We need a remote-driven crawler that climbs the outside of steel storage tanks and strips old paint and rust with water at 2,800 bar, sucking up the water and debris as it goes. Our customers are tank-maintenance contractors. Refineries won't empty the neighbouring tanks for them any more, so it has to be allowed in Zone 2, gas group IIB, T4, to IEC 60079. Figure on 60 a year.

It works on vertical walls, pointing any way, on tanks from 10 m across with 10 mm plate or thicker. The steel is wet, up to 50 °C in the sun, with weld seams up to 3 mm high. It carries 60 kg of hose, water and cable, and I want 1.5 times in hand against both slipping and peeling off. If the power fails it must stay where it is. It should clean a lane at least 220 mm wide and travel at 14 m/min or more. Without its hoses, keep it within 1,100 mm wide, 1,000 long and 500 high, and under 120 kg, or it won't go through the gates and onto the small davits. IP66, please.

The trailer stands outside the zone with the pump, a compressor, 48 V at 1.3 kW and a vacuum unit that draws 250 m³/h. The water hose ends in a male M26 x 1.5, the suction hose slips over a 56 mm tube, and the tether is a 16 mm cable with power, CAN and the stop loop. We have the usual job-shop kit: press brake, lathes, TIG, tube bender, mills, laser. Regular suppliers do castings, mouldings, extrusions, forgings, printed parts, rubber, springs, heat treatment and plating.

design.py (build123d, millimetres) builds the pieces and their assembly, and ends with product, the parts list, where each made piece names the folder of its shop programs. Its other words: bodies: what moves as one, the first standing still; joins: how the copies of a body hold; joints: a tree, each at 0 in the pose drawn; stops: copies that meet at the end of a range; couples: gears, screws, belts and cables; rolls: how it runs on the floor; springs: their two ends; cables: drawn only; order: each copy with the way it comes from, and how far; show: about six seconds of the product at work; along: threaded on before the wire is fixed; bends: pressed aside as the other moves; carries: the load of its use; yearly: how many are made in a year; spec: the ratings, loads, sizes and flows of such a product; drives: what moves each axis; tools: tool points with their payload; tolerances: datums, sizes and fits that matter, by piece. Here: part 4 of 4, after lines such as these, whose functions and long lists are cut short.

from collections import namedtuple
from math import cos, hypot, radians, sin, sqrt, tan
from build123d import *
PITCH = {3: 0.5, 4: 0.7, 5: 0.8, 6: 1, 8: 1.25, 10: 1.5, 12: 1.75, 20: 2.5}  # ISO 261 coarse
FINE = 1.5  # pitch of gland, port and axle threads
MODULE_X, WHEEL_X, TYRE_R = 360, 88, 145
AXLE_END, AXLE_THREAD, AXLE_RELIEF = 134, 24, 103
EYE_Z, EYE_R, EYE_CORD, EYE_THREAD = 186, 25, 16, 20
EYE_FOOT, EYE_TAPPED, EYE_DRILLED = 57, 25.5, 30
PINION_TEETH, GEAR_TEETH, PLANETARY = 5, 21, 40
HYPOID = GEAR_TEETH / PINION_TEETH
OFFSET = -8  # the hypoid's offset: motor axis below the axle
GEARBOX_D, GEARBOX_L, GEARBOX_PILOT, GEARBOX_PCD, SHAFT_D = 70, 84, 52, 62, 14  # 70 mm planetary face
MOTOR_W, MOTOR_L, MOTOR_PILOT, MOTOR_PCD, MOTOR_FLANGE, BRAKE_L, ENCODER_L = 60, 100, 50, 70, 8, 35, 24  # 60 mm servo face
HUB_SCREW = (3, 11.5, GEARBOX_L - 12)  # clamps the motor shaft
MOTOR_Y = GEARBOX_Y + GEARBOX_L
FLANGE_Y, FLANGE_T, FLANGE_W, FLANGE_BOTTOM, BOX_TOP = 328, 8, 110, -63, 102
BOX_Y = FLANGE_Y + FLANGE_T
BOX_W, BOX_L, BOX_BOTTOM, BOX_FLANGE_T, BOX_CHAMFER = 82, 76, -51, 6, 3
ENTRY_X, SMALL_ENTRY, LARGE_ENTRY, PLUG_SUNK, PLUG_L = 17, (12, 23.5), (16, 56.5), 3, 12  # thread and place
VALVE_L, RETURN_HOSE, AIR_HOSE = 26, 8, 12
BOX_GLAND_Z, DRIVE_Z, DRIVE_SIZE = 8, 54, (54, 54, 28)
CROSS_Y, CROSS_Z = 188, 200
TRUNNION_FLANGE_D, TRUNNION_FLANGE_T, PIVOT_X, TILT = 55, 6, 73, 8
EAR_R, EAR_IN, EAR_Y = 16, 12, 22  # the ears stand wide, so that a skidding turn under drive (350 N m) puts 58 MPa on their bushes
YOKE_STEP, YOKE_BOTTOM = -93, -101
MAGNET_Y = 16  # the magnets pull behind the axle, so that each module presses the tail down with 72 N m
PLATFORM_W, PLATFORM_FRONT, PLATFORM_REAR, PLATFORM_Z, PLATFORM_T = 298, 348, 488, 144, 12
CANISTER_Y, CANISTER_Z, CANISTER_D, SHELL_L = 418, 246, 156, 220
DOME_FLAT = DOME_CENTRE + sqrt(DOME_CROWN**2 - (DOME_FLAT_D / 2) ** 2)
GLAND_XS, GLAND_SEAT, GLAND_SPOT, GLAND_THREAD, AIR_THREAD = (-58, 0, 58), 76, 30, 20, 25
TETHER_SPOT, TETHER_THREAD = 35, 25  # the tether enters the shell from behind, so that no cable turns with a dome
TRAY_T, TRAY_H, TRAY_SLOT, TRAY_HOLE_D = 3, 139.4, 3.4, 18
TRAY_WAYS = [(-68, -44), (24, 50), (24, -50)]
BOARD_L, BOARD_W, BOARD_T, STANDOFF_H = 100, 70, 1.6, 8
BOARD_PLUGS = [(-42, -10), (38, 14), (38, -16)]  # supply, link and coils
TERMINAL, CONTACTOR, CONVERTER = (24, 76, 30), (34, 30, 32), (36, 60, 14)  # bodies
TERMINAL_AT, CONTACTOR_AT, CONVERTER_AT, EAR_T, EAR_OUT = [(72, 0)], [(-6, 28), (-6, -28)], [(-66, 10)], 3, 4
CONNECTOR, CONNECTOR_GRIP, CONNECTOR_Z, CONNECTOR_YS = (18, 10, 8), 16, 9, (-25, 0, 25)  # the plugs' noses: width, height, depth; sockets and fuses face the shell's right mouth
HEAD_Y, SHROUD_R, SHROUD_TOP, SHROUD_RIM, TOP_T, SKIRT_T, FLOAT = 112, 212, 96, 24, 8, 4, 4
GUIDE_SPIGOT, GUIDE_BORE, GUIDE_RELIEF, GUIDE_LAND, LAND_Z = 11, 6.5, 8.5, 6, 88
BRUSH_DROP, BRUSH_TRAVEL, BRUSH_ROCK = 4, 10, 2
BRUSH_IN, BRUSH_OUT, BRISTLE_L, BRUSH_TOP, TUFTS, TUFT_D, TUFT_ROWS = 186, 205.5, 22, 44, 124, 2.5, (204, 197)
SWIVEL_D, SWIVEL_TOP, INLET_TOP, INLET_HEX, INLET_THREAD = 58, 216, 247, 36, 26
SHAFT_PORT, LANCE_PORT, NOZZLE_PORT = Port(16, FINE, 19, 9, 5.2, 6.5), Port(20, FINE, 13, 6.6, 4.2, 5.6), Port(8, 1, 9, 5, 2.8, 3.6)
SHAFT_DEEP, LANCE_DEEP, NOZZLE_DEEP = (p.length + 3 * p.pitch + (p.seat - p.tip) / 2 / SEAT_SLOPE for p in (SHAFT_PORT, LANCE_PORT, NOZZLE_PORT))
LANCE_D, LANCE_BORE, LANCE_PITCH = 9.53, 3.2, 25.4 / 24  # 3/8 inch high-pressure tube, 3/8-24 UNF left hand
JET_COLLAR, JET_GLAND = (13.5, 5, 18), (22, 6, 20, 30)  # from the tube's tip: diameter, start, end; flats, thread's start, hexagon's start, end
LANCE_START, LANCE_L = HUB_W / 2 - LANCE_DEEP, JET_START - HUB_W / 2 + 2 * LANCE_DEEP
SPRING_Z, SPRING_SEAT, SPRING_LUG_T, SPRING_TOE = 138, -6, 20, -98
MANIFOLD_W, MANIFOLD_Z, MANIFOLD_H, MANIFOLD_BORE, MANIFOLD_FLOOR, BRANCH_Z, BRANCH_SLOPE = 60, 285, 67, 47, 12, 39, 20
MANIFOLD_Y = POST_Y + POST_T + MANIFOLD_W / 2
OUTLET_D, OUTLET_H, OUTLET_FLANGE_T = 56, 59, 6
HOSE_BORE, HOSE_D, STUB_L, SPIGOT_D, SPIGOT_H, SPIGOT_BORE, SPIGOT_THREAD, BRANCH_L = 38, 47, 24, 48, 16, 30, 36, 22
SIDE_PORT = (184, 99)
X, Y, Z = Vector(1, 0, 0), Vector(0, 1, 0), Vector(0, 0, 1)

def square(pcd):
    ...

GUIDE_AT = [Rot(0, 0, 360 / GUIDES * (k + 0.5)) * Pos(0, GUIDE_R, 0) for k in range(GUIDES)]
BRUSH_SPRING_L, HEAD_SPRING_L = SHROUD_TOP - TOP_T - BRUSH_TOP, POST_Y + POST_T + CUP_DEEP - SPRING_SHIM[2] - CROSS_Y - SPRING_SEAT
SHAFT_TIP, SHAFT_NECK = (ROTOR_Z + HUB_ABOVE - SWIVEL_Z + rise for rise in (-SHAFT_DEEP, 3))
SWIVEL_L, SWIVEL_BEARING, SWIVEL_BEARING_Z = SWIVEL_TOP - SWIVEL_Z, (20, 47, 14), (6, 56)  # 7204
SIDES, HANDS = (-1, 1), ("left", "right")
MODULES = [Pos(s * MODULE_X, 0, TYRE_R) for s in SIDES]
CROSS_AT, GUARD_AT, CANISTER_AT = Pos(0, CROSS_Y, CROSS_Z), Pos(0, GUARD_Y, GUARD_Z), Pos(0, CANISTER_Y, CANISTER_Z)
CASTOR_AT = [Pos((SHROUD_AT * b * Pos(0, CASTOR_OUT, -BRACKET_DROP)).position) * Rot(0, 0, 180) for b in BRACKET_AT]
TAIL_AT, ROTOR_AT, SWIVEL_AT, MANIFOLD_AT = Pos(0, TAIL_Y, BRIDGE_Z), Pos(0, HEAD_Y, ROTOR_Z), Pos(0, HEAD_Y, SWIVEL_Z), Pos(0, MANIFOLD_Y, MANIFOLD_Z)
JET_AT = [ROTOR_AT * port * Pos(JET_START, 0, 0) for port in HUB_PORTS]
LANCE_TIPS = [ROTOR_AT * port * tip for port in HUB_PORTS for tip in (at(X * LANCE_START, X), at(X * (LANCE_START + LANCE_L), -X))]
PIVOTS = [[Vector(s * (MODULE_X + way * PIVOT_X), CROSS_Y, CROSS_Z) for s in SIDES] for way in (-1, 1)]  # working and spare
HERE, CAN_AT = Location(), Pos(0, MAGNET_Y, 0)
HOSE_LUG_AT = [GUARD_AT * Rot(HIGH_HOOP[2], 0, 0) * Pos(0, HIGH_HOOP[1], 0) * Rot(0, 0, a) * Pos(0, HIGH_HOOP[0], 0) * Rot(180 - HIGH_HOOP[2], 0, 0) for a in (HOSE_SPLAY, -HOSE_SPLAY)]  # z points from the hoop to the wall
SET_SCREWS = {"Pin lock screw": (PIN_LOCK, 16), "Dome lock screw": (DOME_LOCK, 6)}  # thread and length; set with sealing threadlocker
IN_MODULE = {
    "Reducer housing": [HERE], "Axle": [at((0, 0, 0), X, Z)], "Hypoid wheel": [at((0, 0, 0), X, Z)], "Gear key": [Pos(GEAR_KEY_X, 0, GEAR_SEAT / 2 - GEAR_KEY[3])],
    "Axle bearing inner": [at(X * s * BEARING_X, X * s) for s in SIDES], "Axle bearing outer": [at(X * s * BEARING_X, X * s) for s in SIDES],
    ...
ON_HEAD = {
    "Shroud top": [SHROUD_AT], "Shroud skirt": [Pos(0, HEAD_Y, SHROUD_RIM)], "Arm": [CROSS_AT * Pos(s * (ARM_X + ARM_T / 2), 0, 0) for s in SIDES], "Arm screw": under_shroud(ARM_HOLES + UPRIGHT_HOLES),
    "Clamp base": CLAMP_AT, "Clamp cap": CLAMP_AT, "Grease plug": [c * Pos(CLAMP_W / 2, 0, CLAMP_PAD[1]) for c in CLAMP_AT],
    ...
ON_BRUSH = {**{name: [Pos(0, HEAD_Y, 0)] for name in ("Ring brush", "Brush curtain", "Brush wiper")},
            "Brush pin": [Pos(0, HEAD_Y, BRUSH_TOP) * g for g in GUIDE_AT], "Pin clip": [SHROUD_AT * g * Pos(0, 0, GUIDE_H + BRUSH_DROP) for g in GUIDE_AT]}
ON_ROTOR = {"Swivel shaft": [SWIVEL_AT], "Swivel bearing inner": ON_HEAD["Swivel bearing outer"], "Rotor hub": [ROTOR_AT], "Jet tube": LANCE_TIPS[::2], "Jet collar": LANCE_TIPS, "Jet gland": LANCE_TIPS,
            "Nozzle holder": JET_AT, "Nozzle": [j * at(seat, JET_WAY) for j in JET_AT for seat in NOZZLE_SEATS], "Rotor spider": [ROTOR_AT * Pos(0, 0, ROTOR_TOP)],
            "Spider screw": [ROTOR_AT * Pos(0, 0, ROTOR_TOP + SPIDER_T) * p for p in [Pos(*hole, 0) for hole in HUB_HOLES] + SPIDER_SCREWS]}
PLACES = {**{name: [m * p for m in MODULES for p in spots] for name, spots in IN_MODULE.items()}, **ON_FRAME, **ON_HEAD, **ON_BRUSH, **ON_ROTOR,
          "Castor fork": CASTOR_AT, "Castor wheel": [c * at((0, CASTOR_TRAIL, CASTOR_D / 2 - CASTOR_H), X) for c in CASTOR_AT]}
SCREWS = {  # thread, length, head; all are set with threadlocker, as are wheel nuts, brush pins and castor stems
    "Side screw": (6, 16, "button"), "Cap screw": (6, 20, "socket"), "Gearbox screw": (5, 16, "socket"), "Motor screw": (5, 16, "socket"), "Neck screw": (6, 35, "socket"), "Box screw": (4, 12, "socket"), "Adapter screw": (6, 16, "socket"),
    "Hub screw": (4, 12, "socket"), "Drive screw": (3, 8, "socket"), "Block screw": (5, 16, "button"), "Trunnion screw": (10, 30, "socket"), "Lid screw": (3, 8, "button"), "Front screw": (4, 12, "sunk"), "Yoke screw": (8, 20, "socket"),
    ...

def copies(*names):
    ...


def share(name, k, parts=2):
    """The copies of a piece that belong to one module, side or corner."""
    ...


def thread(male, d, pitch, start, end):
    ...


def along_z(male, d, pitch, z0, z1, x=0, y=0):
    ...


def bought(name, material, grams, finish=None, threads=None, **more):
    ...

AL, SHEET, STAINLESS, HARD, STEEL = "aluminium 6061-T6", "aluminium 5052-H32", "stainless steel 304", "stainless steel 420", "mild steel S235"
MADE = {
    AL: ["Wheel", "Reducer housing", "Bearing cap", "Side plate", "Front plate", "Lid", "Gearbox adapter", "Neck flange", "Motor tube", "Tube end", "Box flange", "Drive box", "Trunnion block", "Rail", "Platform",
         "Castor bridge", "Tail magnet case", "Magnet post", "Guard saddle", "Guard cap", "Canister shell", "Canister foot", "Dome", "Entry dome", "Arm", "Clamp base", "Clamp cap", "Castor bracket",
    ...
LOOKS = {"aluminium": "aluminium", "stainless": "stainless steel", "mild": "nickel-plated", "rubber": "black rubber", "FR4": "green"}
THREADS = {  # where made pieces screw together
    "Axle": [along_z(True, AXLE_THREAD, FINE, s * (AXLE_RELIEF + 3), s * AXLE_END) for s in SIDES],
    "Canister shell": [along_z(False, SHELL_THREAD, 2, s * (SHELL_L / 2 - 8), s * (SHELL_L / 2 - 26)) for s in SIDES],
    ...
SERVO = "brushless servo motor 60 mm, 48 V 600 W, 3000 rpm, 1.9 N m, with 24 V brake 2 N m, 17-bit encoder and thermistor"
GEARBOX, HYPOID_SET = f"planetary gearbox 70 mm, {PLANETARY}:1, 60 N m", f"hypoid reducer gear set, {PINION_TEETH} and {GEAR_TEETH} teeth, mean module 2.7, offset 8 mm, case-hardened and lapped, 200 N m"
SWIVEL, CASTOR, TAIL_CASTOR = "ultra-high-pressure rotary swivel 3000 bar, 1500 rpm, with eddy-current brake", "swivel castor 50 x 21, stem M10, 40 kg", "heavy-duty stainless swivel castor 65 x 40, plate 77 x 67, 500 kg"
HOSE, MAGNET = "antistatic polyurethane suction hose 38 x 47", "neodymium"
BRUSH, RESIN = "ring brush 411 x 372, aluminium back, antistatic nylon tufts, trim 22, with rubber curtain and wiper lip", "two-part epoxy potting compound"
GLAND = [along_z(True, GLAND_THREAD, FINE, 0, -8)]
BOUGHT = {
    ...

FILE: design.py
    "Wheel nut": {"bought": "ISO4035 M24x1.5", "finish": "stainless steel"}, "Eye nut": {"bought": "ISO4032 M20", "finish": "stainless steel"}, "Pin clip": {"bought": "DIN6799 5", "finish": "stainless steel"},
    "Suction clip": bought("worm-drive hose clip 60 to 80 mm, band 12 mm, stainless", STAINLESS, 32, "stainless steel"),
    "Water clip": bought("worm-drive hose clip 20 to 32 mm, band 12 mm, stainless", STAINLESS, 19, "stainless steel"),
    "Eye bolt": bought("long-shank lifting eye bolt M20, 1200 kg, stainless A4", "stainless steel 316", 490, "stainless steel", [along_z(True, EYE_THREAD, PITCH[EYE_THREAD], EYE_FOOT - EYE_Z, EYE_FOOT - EYE_Z + 55)]),
    "Gearbox case": bought(GEARBOX, "steel", 1400, "blackened steel", [along_z(False, 5, PITCH[5], 0, 12, *p) for p in square(GEARBOX_PCD)] + [along_z(False, 5, PITCH[5], GEARBOX_L, GEARBOX_L - 12, *p) for p in square(MOTOR_PCD)]),
    "Gearbox output": bought(GEARBOX, "steel", 380), "Gearbox input": bought(GEARBOX, "steel", 170, threads=[thread(False, 4, PITCH[4], (-0.5, *HUB_SCREW[1:]), (-12, *HUB_SCREW[1:]))]),
    "Servo stator": bought(SERVO, "aluminium", 1150, "black paint"), "Servo rotor": bought(SERVO, "steel", 520), "Servo brake": bought(SERVO, "steel", 420, "blackened steel"),
    "Servo encoder": bought(SERVO, "ABS", 60, "black plastic"),
    "Servo drive": bought("servo drive 48 V, 20 A, 40 A peak, CANopen, with safe torque off and brake output", "aluminium", 120, "dark grey paint"),
    "Box gland": bought("Ex cable gland M20 x 1.5 with O-ring and braid clamp, cable 7 to 13 mm, IP68", "brass", 48, "nickel-plated", GLAND), "Canister gland": bought("Ex cable gland M20 x 1.5 with O-ring and braid clamp, cable 7 to 13 mm, IP68", "brass", 48, "nickel-plated", GLAND),
    "Blanked gland": bought("Ex cable gland M20 x 1.5 with O-ring and blanking insert, IP68", "brass", 52, "nickel-plated", GLAND),
    "Tether gland": bought("Ex cable gland M25 x 1.5 with O-ring and braid clamp, cable 10 to 17 mm, IP68", "brass", 70, "nickel-plated", [along_z(True, TETHER_THREAD, FINE, 0, -8)]),
    **{name: bought(f"{what}, M{d} x 1.5, hexagon socket, coated with thread sealant", "brass", grams, "blackened steel", [along_z(True, d, FINE, 0, -PLUG_L)]) for name, what, d, grams in (
        ("Small stopping plug", "Ex stopping plug", SMALL_ENTRY[0], 10), ("Purge valve", "non-return valve with push-in socket for 8 mm hose, opens at 10 mbar", LARGE_ENTRY[0], 26),
        ("Relief valve", "Ex p relief valve with spark barrier, opens at 150 mbar", LARGE_ENTRY[0], 15))},
    "Purge inlet": bought("Ex p purge air inlet M25 x 1.5 with O-ring, metering orifice, non-return valve and push-in socket for 12 mm hose", "brass", 85, "nickel-plated", [along_z(True, AIR_THREAD, FINE, 0, -8)]),
    # The end magnets of a pack turn opposite poles to the wall; the middle ones lie across, and lead the flux from one to the other. The SH grade bears their reverse field at 60 C.
    "Middle magnet": bought("neodymium block magnet N50SH, 39 x 24 x 31, countersunk for M5", MAGNET, 212, "nickel-plated"),
    "End magnet": bought("neodymium block magnet N50SH, 39 x 79 x 31, one edge bevelled, countersunk for M5", MAGNET, 611, "nickel-plated"),
    "Tail middle magnet": bought("neodymium block magnet N50SH, 51 x 24 x 44, countersunk for M6", MAGNET, 392, "nickel-plated"),
    "Tail end magnet": bought("neodymium block magnet N50SH, 51 x 65 x 44, two edges bevelled, countersunk for M6", MAGNET, 1066, "nickel-plated"),
    "Magnet potting": bought(RESIN, "epoxy", 44, "black plastic"), "Tail potting": bought(RESIN, "epoxy", 19, "black plastic"),
    "Tail castor plate": bought(TAIL_CASTOR, STAINLESS, 190, "stainless steel"), "Tail castor fork": bought(TAIL_CASTOR, STAINLESS, 320, "stainless steel"),
    "Tail castor wheel": bought(TAIL_CASTOR, "PA6", 150, "dark grey plastic"),
    "Castor stem": bought(CASTOR, "steel", 60, "blackened steel", [along_z(True, 10, PITCH[10], 0, 27)]), "Castor fork": bought(CASTOR, "PA6-GF30", 55, "black plastic"),
    "Castor wheel": bought(CASTOR, "PA6", 55, "black plastic"),
    "Grommet": bought("push-in cable grommet for an 18 mm hole in 3 mm sheet, bore 12", "rubber EPDM", 2, "black rubber"),
    "Standoff": bought("hexagon standoff M3 x 8, male and female", "brass", 2, threads=[along_z(True, 3, PITCH[3], 0, -5), along_z(False, 3, PITCH[3], STANDOFF_H, STANDOFF_H - 6)]),
    "Terminal block": bought("plug-in double-deck terminal block, 8 ways, 6 mm2, with three coded sockets, blade fuses of 25, 25 and 3 A and an earth terminal", "PA6", 95, "grey plastic"),
    "Cable plug": bought("coded latching hybrid plug, 2 x 40 A and 8 signal contacts", "PA6", 14, "black plastic"),
    "Contactor": bought("DC contactor 48 V 80 A, coil 24 V", "PBT-GF30", 90, "black plastic"), "Converter": bought("DC-DC converter 48 V to 24 V, 60 W", "aluminium", 70, "black paint"),
    "Ring brush": bought(BRUSH, "PA6", 1500, "dark grey plastic", [along_z(False, 4, PITCH[4], BRUSH_TOP, BRUSH_TOP - 13, g.position.X, g.position.Y) for g in GUIDE_AT]),  # its back is aluminium
    "Brush curtain": bought(BRUSH, "rubber EPDM", 55, "black rubber"), "Brush wiper": bought(BRUSH, "rubber EPDM", 12, "black rubber"),
    "Jet tube": bought("high-pressure nipple 3/8 inch x 85, coned and threaded, 4100 bar", "stainless steel 316", 41, "stainless steel",
                       [along_z(True, LANCE_D, LANCE_PITCH, 4, 20), along_z(True, LANCE_D, LANCE_PITCH, LANCE_L - 4, LANCE_L - 20)]),  # left-hand threads
    "Jet collar": bought("high-pressure collar 3/8 inch", "stainless steel 316", 7, "stainless steel", [along_z(False, LANCE_D, LANCE_PITCH, *JET_COLLAR[1:])]),
    "Jet gland": bought("high-pressure gland nut 3/8 inch, M20 x 1.5", "stainless steel 316", 46, "stainless steel", [along_z(True, LANCE_PORT.thread, FINE, JET_GLAND[2], JET_GLAND[1])]),
    "Swivel body": bought(SWIVEL, HARD, 1150, "stainless steel", [along_z(False, 28, FINE, SWIVEL_L + 6, 96)]),
    "Swivel inlet": bought(SWIVEL, HARD, 220, "stainless steel", [along_z(True, 28, FINE, SWIVEL_L + 6, 96)]), "Swivel seal": bought(SWIVEL, "TPU", 0.5, "white plastic"),
    "Swivel backup disc": bought(SWIVEL, "phosphor bronze", 28, "bronze"), "Swivel brake sleeve": bought(SWIVEL, "copper", 150), "Swivel bearing outer": bought(SWIVEL, "steel", 70), "Swivel bearing inner": bought(SWIVEL, "steel", 38),
    "Swivel shaft": bought(SWIVEL, HARD, 470, "stainless steel", [along_z(True, SHAFT_PORT.thread, FINE, SHAFT_NECK, SHAFT_TIP + 9.5)]),
    "Nozzle": bought("sapphire nozzle 0.45 mm, M8 x 1 with sealing cone, 3000 bar", HARD, 7, "stainless steel", [along_z(True, NOZZLE_PORT.thread, NOZZLE_PORT.pitch, 1, 5 - NOZZLE_DEEP)]),
    **{name: bought(HOSE, "TPU", grams, "#4a484b plastic", tube=HOSE_D) for name, grams in (("Left hose", 250), ("Right hose", 250), ("Rear hose", 110))},
    **{name: {"bought": f"{dict(socket='ISO4762', button='ISO7380', sunk='ISO10642')[head]} M{d}x{length}", "finish": "stainless steel"} for name, (d, length, head) in SCREWS.items()},
    **{name: {"bought": f"ISO4026 M{d}x{length}", "finish": "stainless steel"} for name, (d, length) in SET_SCREWS.items()},
}

ON_WHEELS = ["Axle", "Hypoid wheel", "Gear key", "Axle bearing inner", "Wheel spacer", "Wheel", "Tyre", "Wheel nut"]
ON_PINION, ON_MOTOR = ["Hypoid pinion", "Pinion lock nut", "Pinion bearing inner", "Gearbox output"], ["Gearbox input", "Servo rotor", "Hub screw"]
bodies = {"frame": ["Cross tube-1"], "head": copies(*ON_HEAD), "brush": copies(*ON_BRUSH), "rotor": copies(*ON_ROTOR), "tail fork": ["Tail castor fork-1"], "tail wheel": ["Tail castor wheel-1"]}
joints = [
    # Springs press the head's castors and the brush on the wall, and magnets each module; all follow the wall's curve, down to a radius of 4 m. The wall is their load
    {"name": "head float", "type": "hinge", "on": "frame", "moves": "head", "at": CROSS_AT.position, "axis": X, "range": [-FLOAT, FLOAT], "holds_by": "load"},
    {"name": "brush float", "type": "turn-slide", "on": "head", "moves": "brush", "at": [0, HEAD_Y, LAND_Z], "axis": Z, "about": X, "holds_by": "load",
     "range": {"slide": [-BRUSH_DROP, BRUSH_TRAVEL], "turn": [-BRUSH_ROCK, BRUSH_ROCK]}, "after": {"brush float.slide": (BRUSH_TRAVEL - BRUSH_DROP) / 2}},  # it rocks sideways just as far
    {"name": "jet rotor", "type": "hinge", "on": "head", "moves": "rotor", "at": ROTOR_AT.position, "axis": Z},
    {"name": "tail swivel", "type": "hinge", "on": "frame", "moves": "tail fork", "at": TAIL_AT.position, "axis": Z},
    {"name": "tail wheel", "type": "hinge", "on": "tail fork", "moves": "tail wheel", "at": PLACES["Tail castor wheel"][0].position, "axis": X},
]
stops = [{"joint": "head float", "at": FLOAT, "between": ["Head plate-1", "Spring lug-1"]}, {"joint": "head float", "at": -FLOAT, "between": ["Manifold post-1", "Spring lug-1"]},
         {"joint": "brush float.slide", "at": -BRUSH_DROP, "between": ["Pin clip-1", "Pin guide-1"]}, {"joint": "brush float.slide", "at": BRUSH_TRAVEL, "between": ["Ring brush-1", "Pin guide-1"]}]
joins = [["Cross tube-1", c, "weld"] for c in copies("Rail lug", "Spring lug")] + [["Guard tube-1", c, "weld"] for c in copies("High hoop", "Low hoop")]  # TIG, like all welds
joins += [[f"{hose} lug-1", c, "weld"] for hose in ("Suction", "Water") for c in ("High hoop-1", f"{hose} clip-1")]
joins += [["Canister shell-1", c, "weld"] for c in copies("Canister foot")] + [["Manifold-1", c, "weld"] for c in copies("Branch")] + [["Shroud top-1", "Shroud skirt-1", "weld"]]
joins += [[c, f"Tail yoke-{k + 1}", "glue"] for k in (0, 1) for c in share("Tail middle magnet", k) + share("Tail end magnet", k) + share("Tail potting", k)] + [["Swivel body-1", "Swivel housing-1", "clamp"]]
joins += [[c, "Swivel shaft-1", "press"] for c in copies("Swivel bearing inner")] + [[c, f"Clamp base-{k + 1}", "press"] for k in (0, 1) for c in share("Clamp dowel", k)]
joins += [[sleeve, c, "press"] for sleeve, pin in zip(copies("Fork sleeve"), copies("Sleeve pin")) for c in ("Cross tube-1", pin)]
joins += [[c, f"Rail lug-{k + 1}", "press"] for k in (0, 1) for c in share("Rail dowel", k)] + [[c, "Terminal block-1", "press"] for c in copies("Cable plug")]
joins += [[hose, spigot, "press"] for hose, ends in (("Left hose-1", ("Spigot-1", "Branch-1")), ("Right hose-1", ("Spigot-2", "Branch-2")), ("Rear hose-1", ("Spigot-3", "Spigot-4"))) for spigot in ends]  # pushed over barbs
couples, drives = [], []

for m, (s, hand) in enumerate(zip(SIDES, HANDS)):
    n, axle, motor = m + 1, MODULES[m].position, MODULES[m].position + Z * OFFSET
    bodies[f"{hand} module"] = [c for name in IN_MODULE if name not in ON_WHEELS + ON_PINION + ON_MOTOR for c in share(name, m)]
    bodies[f"{hand} spare pin"] = [f"Tilt pin-{n + 2}", f"Pin circlip-{n + 2}"]
    bodies |= {f"{hand} {body}": [c for name in names for c in share(name, m)] for body, names in (("wheels", ON_WHEELS), ("pinion", ON_PINION), ("motor", ON_MOTOR))}
    bodies |= {f"{hand} castor fork": [f"Castor fork-{n}"], f"{hand} castor wheel": [f"Castor wheel-{n}"]}
    joints += [
        {"name": f"{hand} tilt", "type": "hinge", "on": "frame", "moves": f"{hand} module", "at": PIVOTS[0][m], "axis": Y, "range": [-TILT, TILT], "holds_by": "load"},
        {"name": f"{hand} spare pin", "type": "hinge", "on": f"{hand} module", "moves": f"{hand} spare pin", "at": PIVOTS[1][m], "axis": Y},  # it waits in the unused fork, so that a module fits either side
        {"name": f"{hand} drive", "type": "hinge", "on": f"{hand} module", "moves": f"{hand} wheels", "at": axle, "axis": X},
        {"name": f"{hand} pinion", "type": "hinge", "on": f"{hand} module", "moves": f"{hand} pinion", "at": motor, "axis": Y},
        {"name": f"{hand} motor", "type": "hinge", "on": f"{hand} module", "moves": f"{hand} motor", "at": motor, "axis": Y},
        {"name": f"{hand} castor swivel", "type": "hinge", "on": "head", "moves": f"{hand} castor fork", "at": CASTOR_AT[m].position, "axis": Z},
        {"name": f"{hand} castor wheel", "type": "hinge", "on": f"{hand} castor fork", "moves": f"{hand} castor wheel", "at": PLACES["Castor wheel"][m].position, "axis": X},
    ]
    stops += [{"joint": f"{hand} tilt", "at": a, "between": [share("Trunnion", m)[1 - m], f"Fork sleeve-{n}"]} for a in (-TILT, TILT)]
    couples += [{"follows": f"{hand} pinion", "drive": f"{hand} drive", "ratio": HYPOID, "between": [f"Hypoid pinion-{n}", f"Hypoid wheel-{n}"], "unit": True},
                {"follows": f"{hand} motor", "drive": f"{hand} pinion", "ratio": PLANETARY, "between": [f"Gearbox input-{n}", f"Gearbox output-{n}"], "unit": True}]
    drives += [{"joint": f"{hand} drive", "by": [f"Servo stator-{n}", f"Servo rotor-{n}"], "rated": 200, "peak": 400, "speed": 107, "brake": True}]  # the hypoid's ratings; motor and gearing give 270, and climbing with full load takes 140
    for a, b, how in (("Tyre", "Wheel", "overmould"), ("Axle seal", "Bearing cap", "press"), ("Gearbox input", "Servo rotor", "clamp"), ("Neck flange", "Motor tube", "weld"), ("Tube end", "Motor tube", "weld")):
        joins += [[p, q, how] for p, q in zip(share(a, m), share(b, m))]
    joins += [[bush, share("Trunnion", m)[k // 2], "press"] for k, bush in enumerate(share("Tilt bush", m))]
    for a, b, how in (("Axle bearing inner", "Axle", "press"), ("Pinion bearing inner", "Hypoid pinion", "press"), ("Magnet cheek", "Magnet cover", "weld"), ("Middle magnet", "Magnet yoke", "glue"), ("End magnet", "Magnet yoke", "glue"),
                      ("Magnet potting", "Magnet cover", "glue"), ("Block dowel", "Trunnion block", "press")):
        joins += [[p, f"{b}-{n}", how] for p in share(a, m)]


# ---------------------------------------------------------------- order of assembly
def put(names, way=None, travel=60):
    return [{"put": names, "from": way, "travel": travel} if way else {"put": names}]


def fit(names, travel=None):
    """Each copy comes in along its own z axis."""
    steps = {}
    for copy in names:
        name, number = copy.rsplit("-", 1)
        way = tuple(round(v, 4) for v in Plane(PLACES[name][int(number) - 1]).z_dir)
        steps.setdefault((name, way), []).append(copy)
    return [{"put": same, "from": way, "travel": travel or SCREWS[name][1] + 4} for (name, way), same in steps.items()]


def group(name, steps, way=None, travel=60):
    return [{"group": name, "steps": steps}] + put([f"@{name}"], way, travel)


def stretched(names):
    """O-rings and circlips, opened and let into their grooves."""
    return [{"put": [name], "in_place": "opened"} for name in names]


def poured(names):
    return [{"put": names, "in_place": "poured"}]


def module_steps(m):
    hand = HANDS[m]

    def own(*names):
        return [c for name in names for c in share(name, m)]

    def nth(k, *names):
        return [share(name, m)[k] for name in names]

    axle = put(own("Axle")) + put(own("Gear key"), Z, 20) + put(own("Hypoid wheel"), -X, 150)
    pinion = put(own("Hypoid pinion"))
    for k, s in enumerate(SIDES):
        axle += put(nth(k, "Axle bearing inner", "Axle bearing outer"), X * s, 110)
        pinion += put(nth(k, "Pinion bearing inner", "Pinion bearing outer"), Y)
    steps = put(own("Reducer housing")) + group(f"{hand} axle", axle, -X, 190)
    for k, s in enumerate(SIDES):
        steps += put(nth(k, "Side plate"), X * s, 100) + fit(nth(k, "Side screw"))
        steps += group(f"{hand} cap {k + 1}", put(nth(k, "Bearing cap")) + put(nth(k, "Axle seal"), X * -s, 30) + put(nth(k, "Axle shim"), X * -s, 30) + stretched(nth(k, "Cap O-ring")), X * s, 110)
    steps += fit(own("Cap screw")) + put(nth(0, "Pinion shim"), Y, 70) + group(f"{hand} pinion set", pinion + put(own("Pinion lock nut"), Y, 20), Y, 70) + put(nth(1, "Pinion shim"), Y, 20)
    gearmotor = put(own("Gearbox adapter")) + put(own("Gearbox case", "Gearbox output", "Gearbox input"), Y) + fit(own("Gearbox screw")) + put(own("Adapter O-ring"), -Y, 40)
    gearmotor += put(own("Servo stator", "Servo rotor", "Servo brake", "Servo encoder"), Y) + fit(own("Motor screw")) + fit(own("Hub screw"), 45)
    steps += group(f"{hand} gearmotor", gearmotor, Y, 160) + fit(own("Adapter screw")) + put(own("Neck O-ring"), Y, 260)
    steps += group(f"{hand} motor housing", put(own("Motor tube")) + put(own("Neck flange"), -Y, 20) + put(own("Tube end"), Y, 20), Y, 260) + fit(own("Neck screw"))
    steps += put(own("Tube O-ring"), Y, 20) + put(own("Box flange"), Y, 20) + fit(own("Flange screw")) + put(own("Servo drive"), Y, 20) + fit(own("Drive screw"))
    box = put(own("Drive box")) + put(own("Box O-ring"), -Y, 20) + fit(own("Small stopping plug", "Purge valve", "Relief valve", "Box gland"), 30)
    steps += group(f"{hand} box", box, Y, 40) + fit(own("Box screw", "Box top screw")) + put(own("Trunnion block"), Z) + fit(own("Block screw")) + fit(own("Block dowel"), 25)
    for k, s in enumerate(SIDES):
        bushes = [{"put": [own("Tilt bush")[2 * k + j]], "path": [Y * -side * (EAR_Y - EAR_IN + 1), Z * 40]} for j, side in enumerate(SIDES)]
        steps += group(f"{hand} trunnion {k + 1}", put(nth(k, "Trunnion")) + bushes, X * s)
    steps += fit(own("Trunnion screw")) + put(own("Lid"), Z, 20) + fit(own("Lid screw")) + put(own("Front plate"), -Y, 20) + fit(own("Front screw"))
    steps += put([f"Tilt pin-{m + 3}"], Y, 70) + stretched([f"Pin circlip-{m + 3}"])
    steps += group(f"{hand} eye", put(own("Eye bolt")) + put(own("Eye nut"), -Z, 50), Z, 40)
    magnets = put(own("Magnet yoke")) + [step for c in own("Middle magnet", "End magnet") for step in put([c], -Z, 40)] + fit(own("Magnet screw"))  # a non-magnetic jig leads each block down, and lets go once its screw is tight
    magnets += group(f"{hand} can", put(own("Magnet cover")) + put(nth(0, "Magnet cheek"), -X, 20) + put(nth(1, "Magnet cheek"), X, 20), -Z) + fit(own("Cheek screw")) + poured(own("Magnet potting")) + put(own("Magnet shim"), Z, 20)
    steps += group(f"{hand} magnets", magnets, -Z) + fit(own("Yoke screw")) + fit(own("Wheel spacer"), 90)
    for k, s in enumerate(SIDES):
        steps += group(f"{hand} wheel {k + 1}", put(nth(k, "Wheel")) + put(nth(k, "Tyre"), X * s), X * s, 90) + put(nth(k, "Wheel nut"), X * s, 30)
    return steps


cross = put(["Cross tube-1"]) + put(copies("Rail lug"), Y - Z, 40) + put(["Spring lug-1"], -Z, 40) + fit(copies("Fork sleeve"), 45) + fit(copies("Sleeve pin"), 55)
head = put(["Shroud top-1"]) + put(["Shroud skirt-1"], -Z, 20) + fit(copies("Spigot")[:2], 15) + put(copies("Arm", "Head plate", "Manifold post"), Z, 20) + fit(copies("Arm screw")) + fit(copies("Clamp base"), 40) + fit(copies("Clamp dowel"), 10)
head += fit(copies("Pin guide"), 50) + fit(copies("Guide screw")) + put(["Swivel housing-1"], Z, 160) + fit(copies("Housing screw"))
rotor = put(["Rotor hub-1"])
for k, jet in enumerate(JET_AT):
    ends = [step for name in ("Jet gland", "Jet collar") for n in (2 * k, 2 * k + 1) for step in put([f"{name}-{n + 1}"], -Plane(LANCE_TIPS[n]).z_dir, 35)]
    rotor += group(f"jet arm {k + 1}", put([f"Jet tube-{k + 1}"]) + ends, Plane(jet).x_dir, 25) + put([f"Nozzle holder-{k + 1}"], Plane(jet).x_dir, 25)
rotor += fit(copies("Nozzle"), 16) + put(["Rotor spider-1"], Z, 40) + fit(copies("Spider screw"))
rotor += put(copies(*[name for name in BOUGHT if name.startswith("Swivel")]), Z, 40)  # tightened on the bench, with a spanner on the shaft's flats
head += group("ring", put(copies("Ring brush", "Brush curtain", "Brush wiper")) + fit(copies("Brush pin"), 15) + fit(copies("Brush spring"), 100), -Z, 110)
head += [step for g, c in zip(GUIDE_AT, copies("Pin clip")) for step in put([c], -Plane(g).y_dir, 12)] + fit(copies("Castor bracket"), 30) + fit(copies("Bracket screw"))
head += [step for n in (1, 2) for step in put([f"Castor stem-{n}", f"Castor fork-{n}", f"Castor wheel-{n}"], -Z, 35)]
manifold = put(["Manifold-1"]) + fit(copies("Branch"), 20) + fit(["Spigot-4", "Outlet-1"], 15) + fit(copies("Outlet screw"))
tray = put(["Tray-1"]) + fit(copies("Grommet"), 10) + fit(copies("Terminal block", "Contactor", "Converter", "Standoff"), 15) + fit(copies("Tray screw")) + fit(["Controller board-1"], 15) + fit(copies("Board screw"))
canister = put(["Canister shell-1"]) + put(copies("Canister foot"), -Z, 30) + fit(copies("Canister gland", "Blanked gland", "Tether gland"), 15) + group("electrics", tray, -X, 210) + put(copies("Cable plug"), X, 40)
canister += group("left dome", put(["Dome-1"]) + stretched(["Dome O-ring-1"]), -X, 35) + group("right dome", put(["Entry dome-1"]) + stretched(["Dome O-ring-2"]) + fit(["Purge inlet-1"], 15), X, 35) + fit(copies("Dome lock screw"), 12)
tail = put(["Castor bridge-1"]) + put(copies("Tail castor plate", "Tail castor fork", "Tail castor wheel"), -Z, 20) + fit(copies("Tail castor screw")) + put(copies("Magnet post"), -Z, 20)
for k, hand in enumerate(HANDS):
    pack = put(share("Tail yoke", k)) + [step for c in share("Tail middle magnet", k) + share("Tail end magnet", k) for step in put([c], -Z, 20)] + fit(share("Tail magnet screw", k))
    pack += put(share("Tail magnet case", k), -Z, 75) + fit(share("Case screw", k)) + poured(share("Tail potting", k))
    tail += group(f"{hand} tail pack", pack, -Z, 20) + fit(share("Post screw", k))
guard = put(["Guard tube-1"]) + [step for name in ("High hoop", "Low hoop") for step in put(copies(name), Plane(PLACES[name][0]).y_dir, 40)]
guard += fit(copies("Suction lug", "Water lug"), 40) + [step for p, c in zip(HOSE_LUG_AT, copies("Suction clip", "Water clip")) for step in put([c], Plane(p).z_dir, 20)]
order = group("cross member", cross) + group("blasting head", head, -Z, 170) + fit(copies("Clamp cap"), 40) + fit(copies("Long clamp screw", "Short clamp screw", "Grease plug"))
order += put(["Head tie-1"], Z, 110) + fit(copies("Front tie screw", "Rear tie screw")) + group("jets", rotor, -Z, 260) + fit(copies("Pinch screw"))
order += fit(["Head spring-1"], 60) + group("cup", put(["Spring cup-1"]) + fit(["Spring shim-1"], 45), Y, 45) + fit(copies("Cup screw")) + fit(["Spigot-3"], 20) + fit(["Rear hose-1"], 30)
order += group("manifold set", manifold, Z) + fit(copies("Manifold screw")) + [{"put": [name], "in_place": "threaded"} for name in ("Left hose-1", "Right hose-1")]  # bent and pushed on at both ends
order += put(copies("Rail"), Y, 100) + fit(copies("Rail dowel"), 30) + fit(copies("Rail screw")) + put(["Platform-1"], Z, 20) + fit(copies("Platform screw")) + group("tail", tail, -Z, 60) + fit(copies("Bridge screw"))
order += put(copies("Guard saddle"), -Z, 30) + [{"group": "guard", "steps": guard}, {"put": ["@guard"], "path": [-Z * 18, Y * 280]}] + put(copies("Guard pin"), -Z, 45) + put(copies("Guard cap"), -Z, 30) + fit(copies("Guard screw"))
order += group("canister", canister, Z, 130) + fit(copies("Foot screw"), 120)
for m, hand in enumerate(HANDS):
    order += group(f"{hand} drive module", module_steps(m), Z, 400) + put([f"Tilt pin-{m + 1}"], Y, 70) + stretched([f"Pin circlip-{m + 1}"]) + fit([f"Pin lock screw-{m + 1}"], 25)

# Rails: the tether brings 48 V, 32 A from the ground unit (40 A fuse, braking resistor), with earth, CAN and the two-channel loop of its stop button, to the terminal block.
#   48 V drive rail, 2 x 15 A (22 A at peak torque): terminal block > both contactors in series > a 25 A fuse a module > its hybrid cable > servo drive > motor lead.
#   24 V, 2.5 A: 3 A fuse > converter > controller board (1 A fuse; 5 V and 3.3 V on board), and > terminal block > hybrid cables > the drives' logic and brake outputs (0.5 A each).
#   Each servo drive feeds its brake by the brake lead, and reads encoder and winding thermistor by the encoder lead; CAN and the stop loop run in the hybrid cables.
#   Each contactor's coil is fed through one channel of the stop loop and sunk by the board. The stop button drops both, and the drives' safe-torque-off inputs close the brakes;
#   on a lost signal the board drops the contactors and the drives close their brakes. The same button opens the pump's dump valve on the ground unit.
#   The cables' earth braids are clamped in the glands, which earths the canister and each module. The inclinometer is on the board. The jet rotor is driven by its canted jets.
#   In reverse the drives' current is held to their rated torque, 400 N m in all; hot, on a seam and nose down, 900 - 410 + 228 = 718 would lift the tail.
#   Tether and hybrid cables end in plugs on the terminal block, with a loop each in the right dome. With that dome off, plugs and fuses are at hand; unplugged, the tray draws out to the left.
# Explosion protection: canister and motor housings are pressurised, Ex pzc IIB T4 for Zone 2 (IEC 60079-2), so they hold ordinary motors, brakes, drives and contactors.
#   Clean air from the ground unit, 10 l a minute, enters the right dome by a push-in hose and sweeps both sides of the tray to the left dome (70 mbar). There it enters the 4 mm tube of each
#   hybrid cable, whose cores are solidly filled, runs to the front of the motor tube, and sweeps back to the box (40 mbar). A hose of its own leads it from each box's purge valve to the ground unit.
#   The ground unit, outside the zone, meters each return. It switches the tether on once both have carried 4 l a minute for 5 minutes (over ten changes of air), and cuts it, which closes
#   the brakes and dumps the pump, when either falls short: a leak, a kink and a blocked outlet all show so. No circuit of the crawler is live before that. The relief valves guard against a blocked return.
def lead(d, *points, finish="black rubber"):
    """A cable through (body, point) or (body, point, direction)."""
    spots = [Vector(p[1]) for p in points]
    ways = [Vector(p[2]) if len(p) > 2 else spots[min(k + 1, len(spots) - 1)] - spots[max(k - 1, 0)] for k, p in enumerate(points)]
    return {"d": d, "finish": finish, "through": [[p[0], spot, way.normalized()] for p, spot, way in zip(points, spots, ways)]}


def within(body, origin, *points):
    """Points of a body, measured from origin; (point, direction) where the direction is fixed."""
    return [(body, origin.position + Vector(p[0]), p[1]) if len(p) == 2 else (body, origin.position + Vector(p)) for p in points]


def in_canister(d, *points):
    return lead(d, *within("frame", CANISTER_AT, *points))


def terminal(size, spot, ways, k):
    return spot[0], TRAY_T / 2 + size[2], spot[1] + (k - (ways - 1) / 2) * size[1] / ways


POLES = [terminal(TERMINAL, TERMINAL_AT[0], 8, k) for k in range(8)]
UPPER, LOWER = ([terminal(CONTACTOR, spot, 3, k) for k in range(3)] for spot in CONTACTOR_AT)
OUTPUT, SECOND_OUTPUT, FEED = (terminal(CONVERTER, CONVERTER_AT[0], 4, k) for k in range(3))
SUPPLY_PLUG, LINK_PLUG, COIL_PLUG = ((x, -TRAY_T / 2 - STANDOFF_H - BOARD_T, z) for x, z in BOARD_PLUGS)
WAYS = [(x, 0, z) for x, z in TRAY_WAYS]
RIGHT_PLUG, TETHER_PLUG, LEFT_PLUG = ((p * Pos(CONNECTOR_GRIP, 0, 0)).position - CANISTER_AT.position for p in PLACES["Cable plug"])
LEFT_ENTRY, TETHER_ENTRY, RIGHT_ENTRY = (((x, GLAND_SEAT - 6, 0), -Y) for x in GLAND_XS)
cables = [
    in_canister(16, ((0, GLAND_SEAT + 22, 0), -Y), TETHER_ENTRY),
    in_canister(8, TETHER_ENTRY, ((26, 46, -6), X), ((96, 57, -4), X), ((122, 34, -2), -Y), (TETHER_PLUG, -X)),
    in_canister(6, LEFT_ENTRY, (-38, 53, -10), ((0, 56, -22), X), ((100, 50, -24), X), ((120, 30, -25), -Y), (LEFT_PLUG, -X)),
    in_canister(6, RIGHT_ENTRY, (76, 51, 9), ((100, 50, 20), X), ((120, 30, 23), -Y), (RIGHT_PLUG, -X)),
    in_canister(4, (POLES[7], Y), (33, 50, 34), (UPPER[2], -Y)), in_canister(4, (UPPER[0], Y), (-8, 49, 0), (LOWER[2], -Y)), in_canister(4, (LOWER[0], Y), (33, 48, -36), (POLES[0], -Y)),
    in_canister(3, (POLES[5], Y), (46, 44, 14), (-36, 44, 12), (FEED, -Y)), in_canister(3, (SECOND_OUTPUT, Y), (-40, 38, 4), (46, 42, 4), (POLES[4], -Y)),
    in_canister(3, (OUTPUT, Y), (-66, 29, -29), (WAYS[0], -Y), (-57, -32, -28), (SUPPLY_PLUG, Y)),
    in_canister(4, (POLES[6], Y), (46, 40, 38), (WAYS[1], -Y), (30, -32, 33), (LINK_PLUG, Y)),
    in_canister(3, (COIL_PLUG, -Y), (30, -32, -34), (WAYS[2], Y), (16, 40, -40), (LOWER[1], -Y)), in_canister(3, (LOWER[1], Y), (-20, 49, -14), (-20, 49, 14), (UPPER[1], -Y)),
    in_canister(AIR_HOSE, ((SHELL_L / 2 + DOME_FLAT + 18, 0, 0), -X), ((SHELL_L / 2 + DOME_FLAT - 8, 0, 0), -X)),
    *[lead(4, *within("frame", CANISTER_AT, *way, ((-SHELL_L / 2 - 15, 40, z), -X)), finish="blue plastic") for z, way in (
        (6, [LEFT_ENTRY, ((-76, 52, 4), -X)]), (16, [RIGHT_ENTRY, (42, 56, 9), ((0, 57, 20), -X), (-70, 55, 18)]))],
]
for m, (s, hand) in enumerate(zip(SIDES, HANDS)):
    body, rear, sockets = f"{hand} module", BOX_Y + BOX_L, BOX_Y + DRIVE_SIZE[2]
    entry = ((0, rear - 8, BOX_GLAND_Z), -Y)
    cables += [
        lead(12, *within("frame", CANISTER_AT, ((s * GLAND_XS[2], GLAND_SEAT - 6, 0), Y), ((s * GLAND_XS[2], 100, 0), Y)),
             *within("frame", HERE, ((s * 60, 556, 205), -Z), (s * 80, 528, 125), ((s * 170, 484, 86), X * s), ((s * 270, 486, 86), X * s), (s * 335, 500, 112)),
             *within(body, MODULES[m], ((0, rear + 38, BOX_GLAND_Z), -Y), entry)),
        # Supply lead and air tube each have a loop, so that the box stands 80 off its flange while they are plugged.
        lead(5, *within(body, MODULES[m], entry, (2, 378, 2), (12, 360, -16), (22, 378, -32), (26, 397, -10), (20, 392, 24), ((0, sockets, DRIVE_Z - 15), -Y))),
        lead(RETURN_HOSE, *within(body, PLACES["Purge valve"][m], ((0, 0, -PLUG_L), Z), ((0, 0, 0), Z))),
        lead(4, *within(body, MODULES[m], entry, (-8, 378, 6), (-22, 360, -8), (-28, 380, -18), (-22, 396, -30), (-8, 378, -38), ((0, BOX_Y, OFFSET - 29), -Y), ((0, 300, OFFSET - 31), -Y), ((0, 270, OFFSET - 33), -Y),
                        ((0, MOTOR_Y - 15, OFFSET - 33), -Y)), finish="blue plastic"),
        *[lead(d, *within(body, MODULES[m], (start, Y), *way, ((x, 388, 44), Z), ((x, sockets, DRIVE_Z + 15), -Y))) for d, x, start, way in (
            (5, -12, (-10, MOTOR_Y + MOTOR_L, OFFSET + 29), [((-10, FLANGE_Y, OFFSET + 27), Y), ((-11, sockets, OFFSET + 28), Y)]),
            (3, 0, (0, MOTOR_Y + MOTOR_L + BRAKE_L, OFFSET + 26), [((0, sockets, OFFSET + 28), Y)]), (4, 12, (8, MOTOR_Y + MOTOR_L + BRAKE_L + ENCODER_L, OFFSET + 8), [(10, 372, 12)]))],
    ]

product = {
    "name": "Explosion-proof hydroblasting crawler",
    "yearly": 60,
    "pieces": {**{name: {"folder": name.lower().replace(" ", "_"), "material": material, "finish": LOOKS[material.split()[0]], **({"threads": THREADS[name]} if name in THREADS else {})}
                  for material, names in MADE.items() for name in names}, **BOUGHT},
    "bodies": bodies, "joins": joins, "joints": joints, "stops": stops, "couples": couples, "drives": drives, "order": order, "cables": cables,
    "springs": [{"copy": "Head spring-1", "from": ["frame", [0, CROSS_Y + SPRING_SEAT, SPRING_Z]], "to": ["head", [0, CROSS_Y + SPRING_SEAT + HEAD_SPRING_L, SPRING_Z]]}]
               + [{"copy": c, "from": ["brush", p.position], "to": ["head", p.position + Z * BRUSH_SPRING_L]} for c, p in zip(copies("Brush spring"), PLACES["Brush spring"])],
    "bends": [["Brush wiper-1", "Shroud skirt-1"]],
    "tolerances": {"together": [["Side plate", "Trunnion block"]]},
    "rolls": {"along": -Y, "wheels": [[f"{hand} drive", *share("Tyre", m)] for m, hand in enumerate(HANDS)] + [[f"{hand} castor wheel", f"Castor wheel-{m + 1}"] for m, hand in enumerate(HANDS)] + [["tail wheel", "Tail castor wheel-1"]]},
    "tools": [{"on": "Platform-1", "at": [0, CANISTER_Y, PLATFORM_Z], "payload_kg": 60}],
    "carries": [{"on": ["Platform-1"], "newtons": 600}],  # the site's hoses are clipped, and the tether strapped, to the high hoop, which the platform carries
    "spec": {"grams": 106000, "size": [2 * (MODULE_X + AXLE_END), None, None], "volts": 48, "watts": 1300, "ip": 66,
             # The magnets' pull on 10 mm plate at its greatest, over a seam. On plain wall, with the tyres squashed, it is 4.6 kN a module (4.2 at 60 C) and 1.37 kN a tail pack.
             # Hot and wet, the tyres grip with 3.2 kN, against 1.6 for robot and hoses. The tail is held down with 1280 N m, and 985 with its castor on a 3 mm seam;
             # nose down, weight, jets and the hoses on the high hoop peel it with 410.
             "loads": [{"on": c, "newtons": 5600, "way": -Z, "at": m.position + Vector(0, MAGNET_Y, YOKE_BOTTOM)} for c, m in zip(copies("Magnet yoke"), MODULES)]
                      + [{"on": c, "newtons": 2500, "way": -Z} for c in copies("Tail yoke")]
                      + [{"on": "Low hoop-1", "newtons": 600, "way": Y}] + [{"in": c, "bar": 2800} for c in ("Rotor hub-1", "Nozzle holder-1")],
             "flows": [{"of": "water", "bar": 2800, "in": [0, HEAD_Y, INLET_TOP - 5], "out": (PLACES["Nozzle"][0] * Pos(0, 0, 3)).position, "bore": 0.45},
                       {"of": "air", "in": [*SIDE_PORT, SHROUD_TOP - TOP_T + 2], "out": [0, MANIFOLD_Y, MANIFOLD_Z + MANIFOLD_H + OUTLET_H - 5], "bore": 28}]},
    "show": [{"move": {"roll": 450, "jet rotor": 2160}, "seconds": 2.5, "steady": True}, {"move": {"head float": -3, "brush float.slide": 4, "brush float.turn": 1.5, "jet rotor": 2880}, "seconds": 1},
             {"move": {"head float": 0, "brush float.slide": 0, "brush float.turn": 0, "jet rotor": 3600}, "seconds": 1}, {"move": {"roll": 0, "jet rotor": 5400}, "seconds": 2, "steady": True}],
}
